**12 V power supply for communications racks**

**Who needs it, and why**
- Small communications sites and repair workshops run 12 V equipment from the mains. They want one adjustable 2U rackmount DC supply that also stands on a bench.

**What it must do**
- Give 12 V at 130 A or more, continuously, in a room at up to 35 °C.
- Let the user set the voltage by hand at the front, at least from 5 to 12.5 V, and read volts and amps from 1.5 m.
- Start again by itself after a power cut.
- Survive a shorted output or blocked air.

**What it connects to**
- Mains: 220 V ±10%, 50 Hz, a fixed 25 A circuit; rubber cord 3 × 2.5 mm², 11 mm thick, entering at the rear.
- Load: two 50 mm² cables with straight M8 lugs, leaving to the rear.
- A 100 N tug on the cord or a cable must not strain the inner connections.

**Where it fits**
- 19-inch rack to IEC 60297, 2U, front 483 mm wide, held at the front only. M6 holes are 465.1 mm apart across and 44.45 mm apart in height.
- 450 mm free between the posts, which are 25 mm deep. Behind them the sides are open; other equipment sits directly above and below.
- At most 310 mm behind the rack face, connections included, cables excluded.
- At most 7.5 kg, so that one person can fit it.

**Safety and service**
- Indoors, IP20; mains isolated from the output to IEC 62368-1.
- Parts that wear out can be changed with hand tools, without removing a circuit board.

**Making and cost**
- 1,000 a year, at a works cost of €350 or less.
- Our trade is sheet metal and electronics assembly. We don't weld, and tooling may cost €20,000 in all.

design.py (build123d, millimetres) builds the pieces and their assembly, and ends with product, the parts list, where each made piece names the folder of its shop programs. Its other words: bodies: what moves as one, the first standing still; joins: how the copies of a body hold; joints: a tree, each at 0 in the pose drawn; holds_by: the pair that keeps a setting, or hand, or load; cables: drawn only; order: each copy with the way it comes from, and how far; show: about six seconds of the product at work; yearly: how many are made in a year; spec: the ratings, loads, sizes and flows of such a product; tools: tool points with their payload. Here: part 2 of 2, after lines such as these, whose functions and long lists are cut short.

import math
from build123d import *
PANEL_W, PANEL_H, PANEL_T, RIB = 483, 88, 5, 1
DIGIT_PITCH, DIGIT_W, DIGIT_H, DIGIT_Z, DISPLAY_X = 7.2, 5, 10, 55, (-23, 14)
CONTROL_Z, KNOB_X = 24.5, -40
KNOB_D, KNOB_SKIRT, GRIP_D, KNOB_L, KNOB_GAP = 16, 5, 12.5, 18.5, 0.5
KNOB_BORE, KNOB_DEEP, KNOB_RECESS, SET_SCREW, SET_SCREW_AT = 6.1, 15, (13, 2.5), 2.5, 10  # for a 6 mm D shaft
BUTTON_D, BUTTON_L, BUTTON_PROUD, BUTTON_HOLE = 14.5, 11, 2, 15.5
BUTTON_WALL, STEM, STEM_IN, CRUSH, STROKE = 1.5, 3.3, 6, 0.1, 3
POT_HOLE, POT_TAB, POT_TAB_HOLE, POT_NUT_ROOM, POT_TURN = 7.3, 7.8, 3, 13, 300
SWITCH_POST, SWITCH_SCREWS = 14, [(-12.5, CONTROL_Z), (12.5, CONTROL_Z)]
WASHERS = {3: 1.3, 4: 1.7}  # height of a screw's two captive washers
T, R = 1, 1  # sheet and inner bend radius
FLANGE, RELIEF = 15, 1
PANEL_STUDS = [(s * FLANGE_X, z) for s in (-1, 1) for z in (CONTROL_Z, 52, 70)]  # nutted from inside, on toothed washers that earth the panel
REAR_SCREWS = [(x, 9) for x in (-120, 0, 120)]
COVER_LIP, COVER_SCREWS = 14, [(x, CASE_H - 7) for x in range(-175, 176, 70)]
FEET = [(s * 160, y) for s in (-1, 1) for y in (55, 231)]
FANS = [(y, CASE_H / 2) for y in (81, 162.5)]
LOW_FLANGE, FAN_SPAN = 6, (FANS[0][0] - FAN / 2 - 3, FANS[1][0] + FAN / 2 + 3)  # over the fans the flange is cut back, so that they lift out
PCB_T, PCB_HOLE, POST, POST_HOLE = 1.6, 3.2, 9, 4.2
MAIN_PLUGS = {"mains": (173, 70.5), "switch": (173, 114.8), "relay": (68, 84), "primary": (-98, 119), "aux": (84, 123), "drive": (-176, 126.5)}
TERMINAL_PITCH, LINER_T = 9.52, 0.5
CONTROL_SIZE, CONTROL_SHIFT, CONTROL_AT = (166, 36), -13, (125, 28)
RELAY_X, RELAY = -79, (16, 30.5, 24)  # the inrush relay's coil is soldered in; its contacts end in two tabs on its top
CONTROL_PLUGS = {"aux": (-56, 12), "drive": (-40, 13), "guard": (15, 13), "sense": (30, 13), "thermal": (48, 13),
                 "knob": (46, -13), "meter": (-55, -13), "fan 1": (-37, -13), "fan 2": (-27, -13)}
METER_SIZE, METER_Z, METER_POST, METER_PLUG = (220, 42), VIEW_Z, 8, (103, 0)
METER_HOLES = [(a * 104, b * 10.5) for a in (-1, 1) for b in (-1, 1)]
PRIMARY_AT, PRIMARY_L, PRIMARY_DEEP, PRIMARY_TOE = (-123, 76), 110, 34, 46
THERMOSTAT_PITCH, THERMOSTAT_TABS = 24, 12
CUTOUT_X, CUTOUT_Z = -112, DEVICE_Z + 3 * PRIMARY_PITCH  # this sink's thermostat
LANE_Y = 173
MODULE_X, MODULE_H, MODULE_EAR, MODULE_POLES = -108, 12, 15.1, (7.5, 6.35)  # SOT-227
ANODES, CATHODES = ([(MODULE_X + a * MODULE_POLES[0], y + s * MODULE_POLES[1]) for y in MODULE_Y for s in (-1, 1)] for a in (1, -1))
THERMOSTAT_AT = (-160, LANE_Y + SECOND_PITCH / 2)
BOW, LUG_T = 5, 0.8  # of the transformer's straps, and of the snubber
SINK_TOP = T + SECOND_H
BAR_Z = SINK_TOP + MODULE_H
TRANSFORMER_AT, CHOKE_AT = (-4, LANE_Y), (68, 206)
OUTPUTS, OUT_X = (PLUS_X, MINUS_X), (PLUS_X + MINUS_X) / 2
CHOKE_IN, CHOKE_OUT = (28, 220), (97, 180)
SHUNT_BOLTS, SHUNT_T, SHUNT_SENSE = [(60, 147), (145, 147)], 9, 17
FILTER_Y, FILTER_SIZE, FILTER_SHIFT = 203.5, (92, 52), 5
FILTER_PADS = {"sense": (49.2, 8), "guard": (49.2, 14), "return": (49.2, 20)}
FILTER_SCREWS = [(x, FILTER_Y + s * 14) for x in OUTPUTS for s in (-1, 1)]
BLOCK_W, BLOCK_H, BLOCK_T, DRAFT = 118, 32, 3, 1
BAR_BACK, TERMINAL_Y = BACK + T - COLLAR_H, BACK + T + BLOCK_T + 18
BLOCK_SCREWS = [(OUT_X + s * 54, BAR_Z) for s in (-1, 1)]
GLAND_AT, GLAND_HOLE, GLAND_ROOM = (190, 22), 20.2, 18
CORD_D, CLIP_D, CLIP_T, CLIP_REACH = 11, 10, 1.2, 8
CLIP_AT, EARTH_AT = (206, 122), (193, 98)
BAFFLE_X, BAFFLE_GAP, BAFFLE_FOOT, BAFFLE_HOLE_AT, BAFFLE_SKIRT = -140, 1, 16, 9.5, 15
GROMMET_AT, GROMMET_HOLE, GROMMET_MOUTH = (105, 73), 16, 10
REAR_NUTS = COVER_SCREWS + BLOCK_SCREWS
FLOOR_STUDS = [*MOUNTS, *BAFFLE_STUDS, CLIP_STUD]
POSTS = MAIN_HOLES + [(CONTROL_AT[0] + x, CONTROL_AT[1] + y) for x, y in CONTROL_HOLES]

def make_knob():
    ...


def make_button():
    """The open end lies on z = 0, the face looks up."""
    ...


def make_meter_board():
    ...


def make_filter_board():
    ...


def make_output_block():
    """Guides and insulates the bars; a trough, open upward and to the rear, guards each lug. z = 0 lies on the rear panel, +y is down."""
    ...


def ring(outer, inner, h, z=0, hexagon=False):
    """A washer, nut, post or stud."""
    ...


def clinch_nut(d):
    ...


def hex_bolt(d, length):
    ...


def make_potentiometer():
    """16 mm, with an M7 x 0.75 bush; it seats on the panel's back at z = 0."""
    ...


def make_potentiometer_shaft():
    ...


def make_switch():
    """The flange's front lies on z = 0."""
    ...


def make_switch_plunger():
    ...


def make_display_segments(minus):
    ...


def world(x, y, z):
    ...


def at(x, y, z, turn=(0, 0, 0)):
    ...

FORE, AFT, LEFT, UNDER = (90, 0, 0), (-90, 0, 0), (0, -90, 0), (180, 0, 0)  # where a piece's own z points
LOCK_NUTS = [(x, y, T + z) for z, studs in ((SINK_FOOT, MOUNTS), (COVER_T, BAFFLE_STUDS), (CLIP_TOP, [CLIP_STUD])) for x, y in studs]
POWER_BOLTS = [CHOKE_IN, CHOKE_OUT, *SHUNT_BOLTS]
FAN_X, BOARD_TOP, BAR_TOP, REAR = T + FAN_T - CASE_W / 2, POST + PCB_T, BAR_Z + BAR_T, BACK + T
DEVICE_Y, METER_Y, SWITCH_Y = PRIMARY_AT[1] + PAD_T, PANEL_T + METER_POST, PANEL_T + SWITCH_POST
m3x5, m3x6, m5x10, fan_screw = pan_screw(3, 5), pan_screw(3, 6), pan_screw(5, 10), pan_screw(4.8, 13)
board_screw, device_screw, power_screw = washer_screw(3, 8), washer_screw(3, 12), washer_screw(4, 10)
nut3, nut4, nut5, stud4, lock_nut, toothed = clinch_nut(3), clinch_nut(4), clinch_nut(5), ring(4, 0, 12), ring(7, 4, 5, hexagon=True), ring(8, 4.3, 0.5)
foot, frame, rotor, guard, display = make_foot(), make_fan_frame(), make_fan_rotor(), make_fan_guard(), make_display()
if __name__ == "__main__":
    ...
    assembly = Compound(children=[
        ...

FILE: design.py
        *[at(*pole, BAR_TOP + LUG_T * (pole in ANODES[1:3])) * power_screw for pole in ANODES + CATHODES],  # Pole screw
        *[at(x, y, BAR_TOP) * ring(12, 6.4, 1.6) for x, y in POWER_BOLTS],  # Bolt washer
        *[at(x, y, BAR_TOP + 1.6) * ring(11.8, 6.1, 1.6) for x, y in POWER_BOLTS],  # Spring washer

        *[at(x, y, BAR_TOP + 3.2) * hex_bolt(6, 16) for x, y in (CHOKE_IN, CHOKE_OUT)],  # Choke bolt
        *[at(x, y, BAR_TOP + 3.2) * hex_bolt(6, 25) for x, y in SHUNT_BOLTS],  # Shunt bolt
        *[at(x, y, BAR_Z, UNDER) * nut4 for x, y in FILTER_SCREWS],  # Clinch nut
        at(OUT_X, FILTER_Y, BAR_TOP + PCB_T, UNDER) * make_filter_board(),  # Filter board-1
        *[at(x, y, BAR_TOP + PCB_T) * power_screw for x, y in FILTER_SCREWS],  # Filter screw
        at(OUT_X, REAR, BAR_Z, AFT) * make_output_block(),  # Output block-1
        *[at(x, REAR + BLOCK_T, z, AFT) * m3x6 for x, z in BLOCK_SCREWS],  # Block screw
        *[at(x, TERMINAL_Y, BAR_Z, UNDER) * clinch_nut(8) for x in OUTPUTS],  # Terminal nut
        *[at(x, TERMINAL_Y, BAR_TOP) * ring(16, 8.4, 1.6) for x in OUTPUTS],  # Terminal washer
        *[at(x, TERMINAL_Y, BAR_TOP + 1.6) * ring(14.8, 8.1, 2) for x in OUTPUTS],  # Terminal lock washer
        *[at(x, TERMINAL_Y, BAR_TOP + 3.6) * hex_bolt(8, 16) for x in OUTPUTS],  # Terminal bolt
        *[at(x, RIB, METER_Z + z, AFT) * ring(POST_HOLE, 3, METER_Y - RIB) for x, z in METER_HOLES],  # Meter post
        at(0, METER_Y + PCB_T, METER_Z, FORE) * make_meter_board(),  # Meter board-1
        *[at(x, METER_Y + PCB_T, METER_Z + z, AFT) * m3x5 for x, z in METER_HOLES],  # Meter screw
        *[at(x, METER_Y, DIGIT_Z, FORE) * display for x in DISPLAY_X],  # Display
        at(DISPLAY_X[0], METER_Y, DIGIT_Z, FORE) * make_display_segments(True),  # Volt LED digits-1
        at(DISPLAY_X[1], METER_Y, DIGIT_Z, FORE) * make_display_segments(False),  # Amp LED digits-1
        *[at(x, RIB, z, AFT) * ring(POST_HOLE, 3, SWITCH_Y - RIB) for x, z in SWITCH_SCREWS],  # Switch post
        at(0, SWITCH_Y, CONTROL_Z, FORE) * make_switch(),  # Power switch-1
        at(0, SWITCH_Y, CONTROL_Z, FORE) * make_switch_plunger(),  # Switch plunger-1
        *[at(x, SWITCH_Y + 1.2, z, AFT) * m3x6 for x, z in SWITCH_SCREWS],  # Switch screw
        at(0, BUTTON_L - BUTTON_PROUD, CONTROL_Z, FORE) * make_button(),  # Button-1
        at(KNOB_X, PANEL_T, CONTROL_Z, FORE) * make_potentiometer(),  # Potentiometer-1
        at(KNOB_X, PANEL_T, CONTROL_Z, FORE) * make_potentiometer_shaft(),  # Potentiometer shaft-1
        at(KNOB_X, RIB, CONTROL_Z, FORE) * (ring(11.6, 7, 0.5) + ring(10, 7, 2, 0.5, hexagon=True)),  # Potentiometer nut-1
        at(KNOB_X, -KNOB_GAP, CONTROL_Z, FORE) * make_knob(),  # Knob-1
        at(KNOB_X, -KNOB_GAP - SET_SCREW_AT, CONTROL_Z - 5.5, UNDER) * ring(SET_SCREW, 0, -4),  # Set screw-1
    ])


def copies(name, count):
    return [f"{name}-{k + 1}" for k in range(count)]


def put(names, way, travel):
    return {"put": names, "from": way, "travel": travel}


def wire(d, colour, *points):
    """A lead through points of the case."""
    ways = [Vector(points[min(k + 1, len(points) - 1)]) - Vector(points[max(k - 1, 0)]) for k in range(len(points))]
    return {"d": d, "finish": f"{colour} plastic", "through": [["case", world(*p), list(way.normalized())] for p, way in zip(points, ways)]}


def main(plug, dx=0, dy=0, up=7):
    return (MAIN_PLUGS[plug][0] + dx, MAIN_PLUGS[plug][1] + dy, BOARD_TOP + up)


def control(plug, dx=0, up=7):
    return (CONTROL_AT[0] + CONTROL_PLUGS[plug][0] + dx, CONTROL_AT[1] + CONTROL_PLUGS[plug][1], BOARD_TOP + up)


def filter_pad(name):
    x, y = FILTER_PADS[name]
    return [(OUT_X + x, FILTER_Y - y, z) for z in (BAR_TOP + PCB_T, 70)]


def cord_end(dx, dz):
    """Where a core leaves the sheath, just past the clip."""
    return (CLIP_AT[0] + dx, CLIP_AT[1] - 10, T + CLIP_T + CLIP_D / 2 + dz)


def grommet(k):
    """Where lead k passes the baffle, from left to right; lead 0 lies in the middle."""
    way = Vector(3.3 if k else 0, 0).rotate(Axis.Z, 60 * k)
    return [(BAFFLE_X + dx, GROMMET_AT[0] + way.X, GROMMET_AT[1] + way.Y) for dx in (-8, 9)]


def rectifier_tab(s):
    return [(THERMOSTAT_AT[0] + s * THERMOSTAT_TABS / 2, THERMOSTAT_AT[1] + dy, SINK_TOP + dz) for dy, dz in ((0, 20), (-4, 32), (-50, 30))]


def primary_tab(s):
    return [(CUTOUT_X + s * THERMOSTAT_TABS / 2, PRIMARY_AT[1] + dy, CUTOUT_Z + dz) for dy, dz in ((20, 0), (32, 2))]


def made(folder, material, finish):
    return {"folder": folder, "material": material, "finish": finish}


def bought(name, material, finish, grams, **more):
    return {"bought": name, "material": material, "finish": finish, "grams": grams, **more}


def thread(d, pitch, start, end, male=False, x=0, y=0):
    return {"male": male, "d": d, "pitch": pitch, "from": [x, y, start], "to": [x, y, end]}


def with_washers(d, pitch, length, grams):
    name = f"pan head screw M{d} x {length} with captive spring and flat washers"
    return bought(name, "zinc steel", "zinc steel", grams, threads=[thread(d, pitch, 0, WASHERS[d] - length, True)])

TOP, BELOW, AHEAD, BEHIND, RIGHT, OUTSIDE = [0, 0, 1], [0, 0, -1], [0, -1, 0], [0, 1, 0], [1, 0, 0], [-1, 0, 0]
OLIVE = "#62634f paint"
FAN_NAME = "axial fan 80 x 80 x 25, closed corners, 12 V 5 W 65 CFM 130 Pa"
SWITCH_NAME = "latching push switch, mains, 250 V 20 A, 3 mm stroke, 6 N"
POT_NAME = "panel potentiometer 10k linear, 300 degrees, 6 mm D shaft"
TRANSFORMER_NAME = "ferrite transformer E65, 14 : 2 + 2 turns, 45 kHz, laminated leads, loss 20 W"
DISPLAY_NAME = "LED display, 3 1/2 digits 10 mm, red, common anode"
FOOT_NAME = "rubber foot 25 x 20, screw hole M5, 14 kg"
STANDARD = {
    "ISO7045 M3x5": ["Rear screw", "Side screw", "Cover screw", "Meter screw"], "ISO7045 M5x10": ["Foot screw"],
    "ISO7045 M3x6": ["Thermostat screw", "Cutout screw", "Block screw", "Switch screw"], "TAPPING 4.8x13": ["Fan screw"], "ISO4026 M2.5x4": ["Set screw"],
    "ISO4017 M6x16": ["Choke bolt"], "ISO4017 M6x25": ["Shunt bolt"], "ISO4017 M8x16": ["Terminal bolt"], "ISO10511 M4": ["Lock nut", "Earth nut", "Panel nut"],
    "ISO7089 M4": ["Clip washer"], "ISO7089 M6": ["Bolt washer"], "ISO7089 M8": ["Terminal washer"],
    "STANDOFF M3x9": ["Board post"], "STANDOFF M3x12": ["Meter post"], "STANDOFF M3x18": ["Switch post"],
    "STUD M4x12": ["Floor stud", "Earth stud", "Panel stud"], "STUD M5x12": ["Insulator stud"],
    "CLINCH M3": ["Lip nut", "Rear nut", "Side nut"], "CLINCH M4": ["Clinch nut"], "CLINCH M5": ["Foot nut"],
}
FOOT_NUTS, LIP_NUTS, BACK_NUTS = copies("Foot nut", len(FEET)), copies("Lip nut", len(REAR_SCREWS)), copies("Rear nut", len(REAR_NUTS))
CLINCHED = copies("Board post", len(POSTS)) + copies("Floor stud", len(FLOOR_STUDS)) + copies("Insulator stud", 2) + ["Earth stud-1"]
IN_PANEL = copies("Panel stud", len(PANEL_STUDS)) + copies("Meter post", 4) + copies("Switch post", 2)
IN_BARS = {"Plus busbar-1": ["Clinch nut-1", "Clinch nut-2", "Terminal nut-1"], "Minus busbar-1": ["Clinch nut-3", "Clinch nut-4", "Terminal nut-2"]}
BONDS, NUTS = copies("Bonding washer", len(REAR_SCREWS + COVER_SCREWS)), copies("Lock nut", len(LOCK_NUTS))
DEVICES = copies("MOSFET", 2) + ["Bridge rectifier-1"]
DUCT_Y, HARNESS_Z = 26, 30  # the harness runs along the front
FAN_LEADS = ((0, "red"), (2.5, "black"))

product = {
    "name": "2U rackmount DC power supply, 12 V 150 A",
    "yearly": 1000,
    "pieces": {
        "Front panel": made("front_panel", "aluminium 6063-T6", "#7d7c6c paint"),
        "Upper fascia": made("upper_fascia", "aluminium 5052-H32", "aluminium"),
        "Lower fascia": made("lower_fascia", "aluminium 5052-H32", "aluminium"),
        "Window": made("window", "acrylic", "#b3261e clear"),
        "Knob": made("knob", "aluminium 6061-T6", "aluminium"),
        "Button": made("button", "ABS V0", "#b4b4b0 plastic"),
        "Chassis": made("chassis", "steel DC01", OLIVE),
        "Rear panel": made("rear_panel", "steel DC01", OLIVE),
        "Cover": made("cover", "aluminium 5052-H32", OLIVE),
        "Baffle": made("baffle", "aluminium 5052-H32", "aluminium"),
        "Liner": made("liner", "PC V0", "black plastic"),
        "Primary heat sink": made("primary_sink", "aluminium 6063-T6", "aluminium"),
        "Rectifier heat sink": made("rectifier_sink", "aluminium 6063-T6", "aluminium"),
        "Cathode busbar": made("cathode_bar", "copper", "tin"),
        "Plus busbar": made("plus_bar", "copper", "tin"),
        "Minus busbar": made("minus_bar", "copper", "tin"),
        "Output block": made("output_block", "PBT-GF30 V0", "black plastic"),
        **{f"{name} board": made(f"{name.lower()}_board", "FR4", "green plastic") for name in ("Main", "Control", "Filter")},
        "Meter board": made("meter_board", "FR4", "black plastic"),
        **{piece: {"bought": size} for size, pieces in STANDARD.items() for piece in pieces},
        "Board screw": with_washers(3, 0.5, 8, 0.9), "Device screw": with_washers(3, 0.5, 12, 1.1),
        **{piece: with_washers(4, 0.7, 10, 2.2) for piece in ("Module screw", "Pole screw", "Filter screw")},
        "Grommet": bought("rubber grommet for a 16 mm hole, 16 x 12, 1.5 mm panel", "rubber", "black rubber", 1.4, flexible=True),
        "Cable gland": bought("cable gland M20 x 1.5, cable 7 to 13 mm, nylon V0", "PA6 V0", "light grey plastic", 12.8, threads=[thread(20, 1.5, 0, -8, True)]),
        "Gland nut": bought("locknut M20 x 1.5, nylon V0", "PA6 V0", "light grey plastic", 2, threads=[thread(20, 1.5, 0, 6)]),
        "Cord clip": bought("nylon P-clip 10 mm, 10 wide, M4, V0", "PA6 V0", "black plastic", 0.9),
        "Foot": bought(FOOT_NAME, "rubber", "black rubber", 8.7),
        "Foot washer": bought(FOOT_NAME, "zinc steel", "zinc steel", 0.8),
        "Fan frame": bought(FAN_NAME, "PBT-GF30", "black plastic", 55),
        "Fan rotor": bought(FAN_NAME, "PBT-GF30", "black plastic", 35),
        "Fan guard": bought("wire finger guard for fan 80", "steel", "chrome", 15),
        "MOSFET": bought("MOSFET TO-247, 650 V 70 A, loss 25 W", "epoxy", "black plastic", 6),
        "Thermal pad": bought("thermal pad for TO-247, 22 x 29 x 0.3, ceramic-filled silicone on glass cloth, 3 W/mK, 4 kV, V0", "silicone", "grey rubber", 0.4),
        "Snubber": bought("RC snubber with M4 lugs, 10 nF 250 V, 10 ohm, loss 3 W", "epoxy", "dark blue plastic", 10),
        "Bridge rectifier": bought("bridge rectifier GBJ, 1000 V 35 A, loss 18 W", "epoxy", "black plastic", 7),
        "Schottky module": bought("Schottky rectifier module SOT-227, insulated, 170 V 2 x 100 A, loss 58 W", "copper", "black plastic", 30,
                                  threads=[thread(4, 0.7, MODULE_H, MODULE_H - 7, x=a * MODULE_POLES[0], y=b * MODULE_POLES[1]) for a in (-1, 1) for b in (-1, 1)]),
        "Thermostat": bought("bimetal disc thermostat, 90 C, opens when hot", "phenolic", "black plastic", 6),
        "Transformer core": bought(TRANSFORMER_NAME, "ferrite", "dark grey plastic", 400),
        "Transformer winding": bought(TRANSFORMER_NAME, "copper", "yellow plastic", 190),
        "Transformer straps": bought(TRANSFORMER_NAME, "copper", "copper", 175),
        "Choke": bought("ring choke 3 uH 150 A, laminated leads, loss 14 W", "copper", "copper", 340,
                        threads=[thread(6, 1, BAR_Z - T, BAR_Z - T - 9, x=x - CHOKE_AT[0], y=y - CHOKE_AT[1]) for x, y in (CHOKE_IN, CHOKE_OUT)]),
        "Shunt": bought("shunt 150 A 75 mV", "brass", "brass", 120),
        "Insulator": bought("standoff insulator 19 x 45, M5 and M6 inserts", "bakelite", "dark red plastic", 28, threads=[thread(5, 0.8, 0, 14), thread(6, 1, 45, 31)]),
        "Spring washer": bought("spring lock washer M6, DIN 127 B", "spring steel", "zinc steel", 0.8),
        "Terminal lock washer": bought("spring lock washer M8, DIN 127 B", "spring steel", "zinc steel", 1.6),
        "Terminal nut": bought("self-clinching nut M8, for a 10.5 hole", "zinc steel", "zinc steel", 3.6, threads=[thread(8, 1.25, 5.5, -0.9)]),
        **{piece: bought("toothed lock washer M4, DIN 6798 A", "spring steel", "zinc steel", 0.1) for piece in ("Toothed washer", "Panel washer")},
        "Bonding washer": bought("toothed lock washer M3, DIN 6798 A", "spring steel", "zinc steel", 0.05),
        "Earth lug": bought("bare ring terminal 2.5 mm2, M4", "copper", "tin", 1.2),
        "Warning label": bought("printed self-adhesive label 100 x 50 x 0.25, polycarbonate V0", "PC V0", "yellow plastic", 1.5),
        "Display": bought(DISPLAY_NAME, "epoxy", "black plastic", 4),
        "Volt LED digits": bought(DISPLAY_NAME, "epoxy", "#ff2a20 plastic", 0.1),
        "Amp LED digits": bought(DISPLAY_NAME, "epoxy", "#ff2a20 plastic", 0.1),
        "Power switch": bought(SWITCH_NAME, "PA6 V0", "black plastic", 14),
        "Switch plunger": bought(SWITCH_NAME, "acetal", "white plastic", 1),
        "Potentiometer": bought(POT_NAME, "zinc steel", "zinc steel", 6.5, threads=[thread(7, 0.75, 1, 7, True)]),
        "Potentiometer shaft": bought(POT_NAME, "aluminium", "aluminium", 1.6),
        "Potentiometer nut": bought("panel nut M7 x 0.75 with washer", "brass", "nickel", 0.8, threads=[thread(7, 0.75, 0, 2.5)]),
    },
    "bodies": {"case": ["Chassis-1"], "button": ["Button-1", "Switch plunger-1"], "knob": ["Knob-1", "Set screw-1", "Potentiometer shaft-1"],
               "rotor 1": ["Fan rotor-1"], "rotor 2": ["Fan rotor-2"]},
    "joins": [
        # clinched: the sheet flows into an undercut, and in the case that is done before the powder goes on
        *[[name, "Chassis-1", "press"] for name in CLINCHED + FOOT_NUTS + LIP_NUTS],
        *[[name, "Rear panel-1", "press"] for name in BACK_NUTS + copies("Side nut", 4)],
        *[[name, "Front panel-1", "press"] for name in IN_PANEL],
        *[[name, bar, "press"] for bar, names in IN_BARS.items() for name in names],
        *[[name, "Front panel-1", "glue"] for name in ("Window-1", "Upper fascia-1", "Lower fascia-1")],
        *[[name, "Main board-1", "solder"] for name in DEVICES],
        *[[name, "Meter board-1", "solder"] for name in copies("Display", 2)],
        ["Volt LED digits-1", "Display-1", "glue"], ["Amp LED digits-1", "Display-2", "glue"],
        ["Liner-1", "Chassis-1", "glue"], ["Warning label-1", "Cover-1", "glue"], ["Button-1", "Switch plunger-1", "press"],
        # machine screws that have no lock washer, and the set screw, also get thread locker
        # the bridge, the Schottky modules and the thermostats lie on thermal grease
    ],
    "joints": [
        {"name": "button", "type": "slide", "on": "case", "moves": "button", "at": world(0, 0, CONTROL_Z), "axis": BEHIND, "range": [0, STROKE],
         "holds_by": ["Switch plunger-1", "Power switch-1"]},  # it latches 1 mm short of its end
        {"name": "knob", "type": "hinge", "on": "case", "moves": "knob", "at": world(KNOB_X, 0, CONTROL_Z), "axis": BEHIND, "range": [0, POT_TURN],
         "holds_by": ["Potentiometer shaft-1", "Potentiometer-1"]},
        *[{"name": f"fan {k + 1}", "type": "hinge", "on": "case", "moves": f"rotor {k + 1}", "at": world(FAN_X, y, z), "axis": OUTSIDE} for k, (y, z) in enumerate(FANS)],
    ],
    "cables": [
        # leads are double insulated; plugs and the flag receptacles of switch, relay and thermostats are left out, and a bundle is drawn as one lead
        # supply cord H07RN-F 3G2.5, for fixed wiring; it is drawn cut short
        wire(CORD_D, "black", *[(GLAND_AT[0], REAR + dy, GLAND_AT[1]) for dy in (60, 27, 0, -12)], (198, 180, 15), (CLIP_AT[0], CLIP_AT[1] + 16, cord_end(0, 0)[2]), cord_end(0, 0)),
        # live and neutral to the main board, the longer earth core to its stud, the fused live through the switch
        wire(3.4, "brown", cord_end(-2, 1.2), (203, 98, 14), (196, 83, 18), main("mains", 8, TERMINAL_PITCH)),
        wire(3.4, "blue", cord_end(2, 1.2), (208, 90, 12), (198, 73, 18), main("mains", 8)),
        wire(3.4, "green", cord_end(0, -2.3), (208, 80, 4), (206, 58, 4), (195, 58, 4), (EARTH_AT[0], EARTH_AT[1] - 26, T + 2.7), (EARTH_AT[0], EARTH_AT[1] - 14, T + 2.7)),
        *[wire(3.4, "brown", main("switch", 8, dy), (192 + k, 108 + dy, 30), (190, 70, 46 + k), (150, 52, 52 + k), (40, 56, 50 + k), (x + 4, 58, 32), (x, SWITCH_Y + 30, CONTROL_Z))
          for k, dy, x in ((0, 0, 5), (4, TERMINAL_PITCH, -5))],
        # the relay's contacts lie across the thermistor
        *[wire(3.4, "brown", main("relay", dx, -8), main("relay", dx, -20, 12), (60 + dx, 50, 44), (CONTROL_AT[0] + RELAY_X + 3, CONTROL_AT[1] + dy, BOARD_TOP + RELAY[2] + 10),
               (CONTROL_AT[0] + RELAY_X, CONTROL_AT[1] + dy, BOARD_TOP + RELAY[2])) for dx, dy in ((0, 11), (TERMINAL_PITCH, 0))],
        # transformer primary
        *[wire(4, "white", main("primary", dx, 8), (main("primary", dx)[0], 133, 26), (-50, 134 + k, 44), (TRANSFORMER_AT[0] - 10 + 2 * k, 142, 47), (TRANSFORMER_AT[0] - 10 + 2 * k, LANE_Y - 22, 46))
          for k, dx in ((0, 0), (4, -TERMINAL_PITCH))],
        # fans
        *[wire(1.4, colour, (FAN_X, y + dx, z + 39), (-172, (3 * y + GROMMET_AT[0]) / 4 + dx, 77), *grommet(first + k), (-60, 66 + first + dx, 76), (40, 38 + first + dx, 62),
               control(plug, dx, 25), control(plug, dx))
          for (y, z), plug, first in zip(FANS, ("fan 1", "fan 2"), (3, 5)) for k, (dx, colour) in enumerate(FAN_LEADS)],
        # control harness, two to five cores each
        wire(2.4, "orange", main("aux"), main("aux", up=40), (82, 80, 62), control("aux", up=25), control("aux")),
        wire(2.4, "grey", main("drive"), main("drive", up=25), (-164, 112, 66), *grommet(0), (-60, 82, 77), (40, 50, 70), control("drive", up=30), control("drive")),
        *[wire(1.6, "grey", (x, SHUNT_BOLTS[0][1], BAR_Z + 3), (x, 144, 68), (135, 100, 66), control("sense", dx, 30), control("sense", dx))
          for x, dx in ((SHUNT_BOLTS[0][0] + SHUNT_SENSE, 5), (SHUNT_BOLTS[1][0] - SHUNT_SENSE, 2.5))],
        wire(1.6, "red", *filter_pad("sense"), (160, 100, 68), control("sense", up=30), control("sense")),
        # the over-voltage trip has a pair of leads of its own
        *[wire(1.6, colour, *filter_pad(name), (150 + dx, 100, 64), control("guard", dx, 30), control("guard", dx)) for name, dx, colour in (("guard", 0, "yellow"), ("return", 2, "black"))],
        # both thermostats in series
        wire(1.6, "white", *rectifier_tab(-1), *grommet(2), (-80, 104, 76), (140, 72, 74), control("thermal", up=30), control("thermal")),
        wire(1.6, "white", *rectifier_tab(1), *grommet(1), *primary_tab(-1)[::-1]),
        wire(1.6, "white", *primary_tab(1), (-80, 108, 72), (140, 76, 72), control("thermal", 2.5, 30), control("thermal", 2.5)),
        # knob and meters
        wire(2.8, "grey", (KNOB_X, PANEL_T + 3.55, CONTROL_Z + 17), (KNOB_X + 4, 11, 38.5), (KNOB_X + 12, 22, 37), (40, DUCT_Y, 37), (150, 20, HARNESS_Z), control("knob", up=14), control("knob")),
        wire(3.5, "grey", control("meter"), control("meter", up=16), (100, DUCT_Y, 40), (122, 16, 56), (METER_SIZE[0] / 2, METER_Y - 2, METER_Z)),
    ],
    "order": [
        {"put": ["Chassis-1"]},
        put(CLINCHED, BELOW, 15), put(FOOT_NUTS, TOP, 90), put(LIP_NUTS, AHEAD, 10),
        put(copies("Foot", 4) + copies("Foot washer", 4), BELOW, 10), put(copies("Foot screw", 4), BELOW, 25),
        put(["Liner-1"], TOP, 90),
        put(["Primary heat sink-1"], TOP, 90), put(NUTS[:2], TOP, 90),
        # a jig holds the devices while they are soldered; sink and board are both fixed before the devices are screwed down
        {"group": "main", "steps": [{"put": ["Main board-1"]}, put(DEVICES, TOP, 15)]},
        put(["@main"], TOP, 90), put(["Control board-1"], TOP, 90), put(copies("Board screw", len(POSTS)), TOP, 90),
        put(copies("Thermal pad", 2), TOP, 70), put(["Thermostat-2"], BEHIND, 15), put(copies("Device screw", 3) + copies("Cutout screw", 2), BEHIND, 15),
        {"group": "rectifier", "steps": [{"put": ["Rectifier heat sink-1"]}, put(copies("Schottky module", 2) + ["Thermostat-1"], TOP, 20),
                                         put(copies("Module screw", 4) + copies("Thermostat screw", 2), TOP, 25)]},
        put(["@rectifier"], TOP, 90), put(copies("Insulator", 2), TOP, 90), put(["Shunt-1"], TOP, 45),
        put(["Transformer core-1", "Transformer winding-1", "Transformer straps-1"], TOP, 90), put(["Choke-1"], TOP, 90),
        {"group": "baffle", "steps": [{"put": ["Baffle-1"]}, put(["Grommet-1"], RIGHT, 10)]},
        put(["@baffle"], TOP, 90), {"put": ["Cord clip-1"], "path": [[0, 0, 45], [-FLANGE, 0, 0], [0, 0, 45]]},
        put(["Clip washer-1"], TOP, 90), put(NUTS[2:], TOP, 90),
        *[put([name], TOP, 90) for name in ("Toothed washer-1", "Earth lug-1", "Earth nut-1")],
        put(["Cathode busbar-1"], TOP, 40), put(["Snubber-1"], TOP, 40), put(copies("Pole screw", 8), TOP, 40),
        *[{"group": bar[:-2], "steps": [{"put": [bar]}, put(names, BELOW, 10)]} for bar, names in IN_BARS.items()],
        put(["@Plus busbar"], TOP, 45), put(["@Minus busbar"], TOP, 45),
        {"group": "rear", "steps": [
            {"put": ["Rear panel-1"]}, put(BACK_NUTS, AHEAD, 10), put(["Side nut-1", "Side nut-2"], RIGHT, 5), put(["Side nut-3", "Side nut-4"], OUTSIDE, 5),
            put(["Output block-1", "Cable gland-1"], BEHIND, 20), put(copies("Block screw", 2), BEHIND, 45), put(["Gland nut-1"], AHEAD, 10)]},
        put(["@rear"], BEHIND, 55), put(BONDS[:len(REAR_SCREWS)], BEHIND, 5), put(copies("Rear screw", len(REAR_SCREWS)), BEHIND, 10),
        put(["Side screw-1", "Side screw-2"], OUTSIDE, 10), put(["Side screw-3", "Side screw-4"], RIGHT, 10),
        put(copies("Bolt washer", 4), TOP, 35), put(copies("Spring washer", 4), TOP, 35), put(copies("Choke bolt", 2) + copies("Shunt bolt", 2), TOP, 55),
        put(["Filter board-1"], TOP, 65), put(copies("Filter screw", 4), TOP, 35),
        *[put(copies(f"Terminal {name}", 2), TOP, 40) for name in ("washer", "lock washer", "bolt")],
        {"group": "meter", "steps": [{"put": ["Meter board-1"]}, put(["Display-1", "Volt LED digits-1"], AHEAD, 15), put(["Display-2", "Amp LED digits-1"], AHEAD, 15)]},
        {"group": "front", "steps": [
            {"put": ["Front panel-1"]}, put(IN_PANEL, AHEAD, 25), put(["Window-1"], AHEAD, 10),
            put(["Potentiometer-1", "Potentiometer shaft-1"], BEHIND, 30), put(["Potentiometer nut-1"], AHEAD, 20),
            put(["@meter"], BEHIND, 20), put(copies("Meter screw", 4), BEHIND, 10),
            put(["Power switch-1", "Switch plunger-1"], BEHIND, 25), put(copies("Switch screw", 2), BEHIND, 30),
            put(["Upper fascia-1", "Lower fascia-1"], AHEAD, 20)]},
        put(["@front"], AHEAD, 55),
        *[{"put": [f"Panel {name}-{k + 1}"], "path": [[0, 10, 0], [-math.copysign(FLANGE, x), 0, 0], [0, 0, 70]]} for name in ("washer", "nut") for k, (x, _) in enumerate(PANEL_STUDS)],
        put(["Button-1", "Knob-1"], AHEAD, 20), put(["Set screw-1"], BELOW, 10),
        *[{"put": [f"Fan frame-{k}", f"Fan rotor-{k}"], "path": [[LOW_FLANGE - 0.5, 0, 0], [0, 0, 90]]} for k in (1, 2)],
        put(copies("Fan guard", 2), OUTSIDE, 10), put(copies("Fan screw", 8), OUTSIDE, 20),
        # the harness is laid, and the trimmers are set from above, before the cover goes on
        {"put": ["Cover-1"], "path": [[0, 5, 0], [0, 0, 20]]}, put(BONDS[len(REAR_SCREWS):], BEHIND, 5), put(copies("Cover screw", len(COVER_SCREWS)), BEHIND, 10),
        put(["Warning label-1"], TOP, 10),
    ],
    "show": [
        {"move": {"button": STROKE}, "seconds": 0.5}, {"move": {"button": STROKE - 1}, "light": True, "seconds": 0.5},
        {"move": {"knob": 250, "fan 1": 1800, "fan 2": 1800}, "light": True, "seconds": 4, "steady": True},
        {"move": {"button": STROKE}, "seconds": 0.5}, {"move": {"button": 0}, "light": False, "seconds": 0.5},
    ],
    "spec": {
        "size": [PANEL_W, None, None],
        "grams": 5800, "volts": 220, "watts": 2050, "ip": 20,
        "mates": [["Front panel-1", "rack 19 2U"], ["Fan frame-1", "fan 80"], ["Chassis-1", "fan 80 seat"], ["Terminal bolt-1", "M8"]],
        "swap": {"pull": AHEAD, "grip": "Front panel-1", "tools": True},  # it has no handles
        "air": {"in": OUTSIDE, "watts": 250, "rise": 15},
        "amps": {name: 150 for name in ("Cathode busbar-1", "Plus busbar-1", "Minus busbar-1")},
    },
}
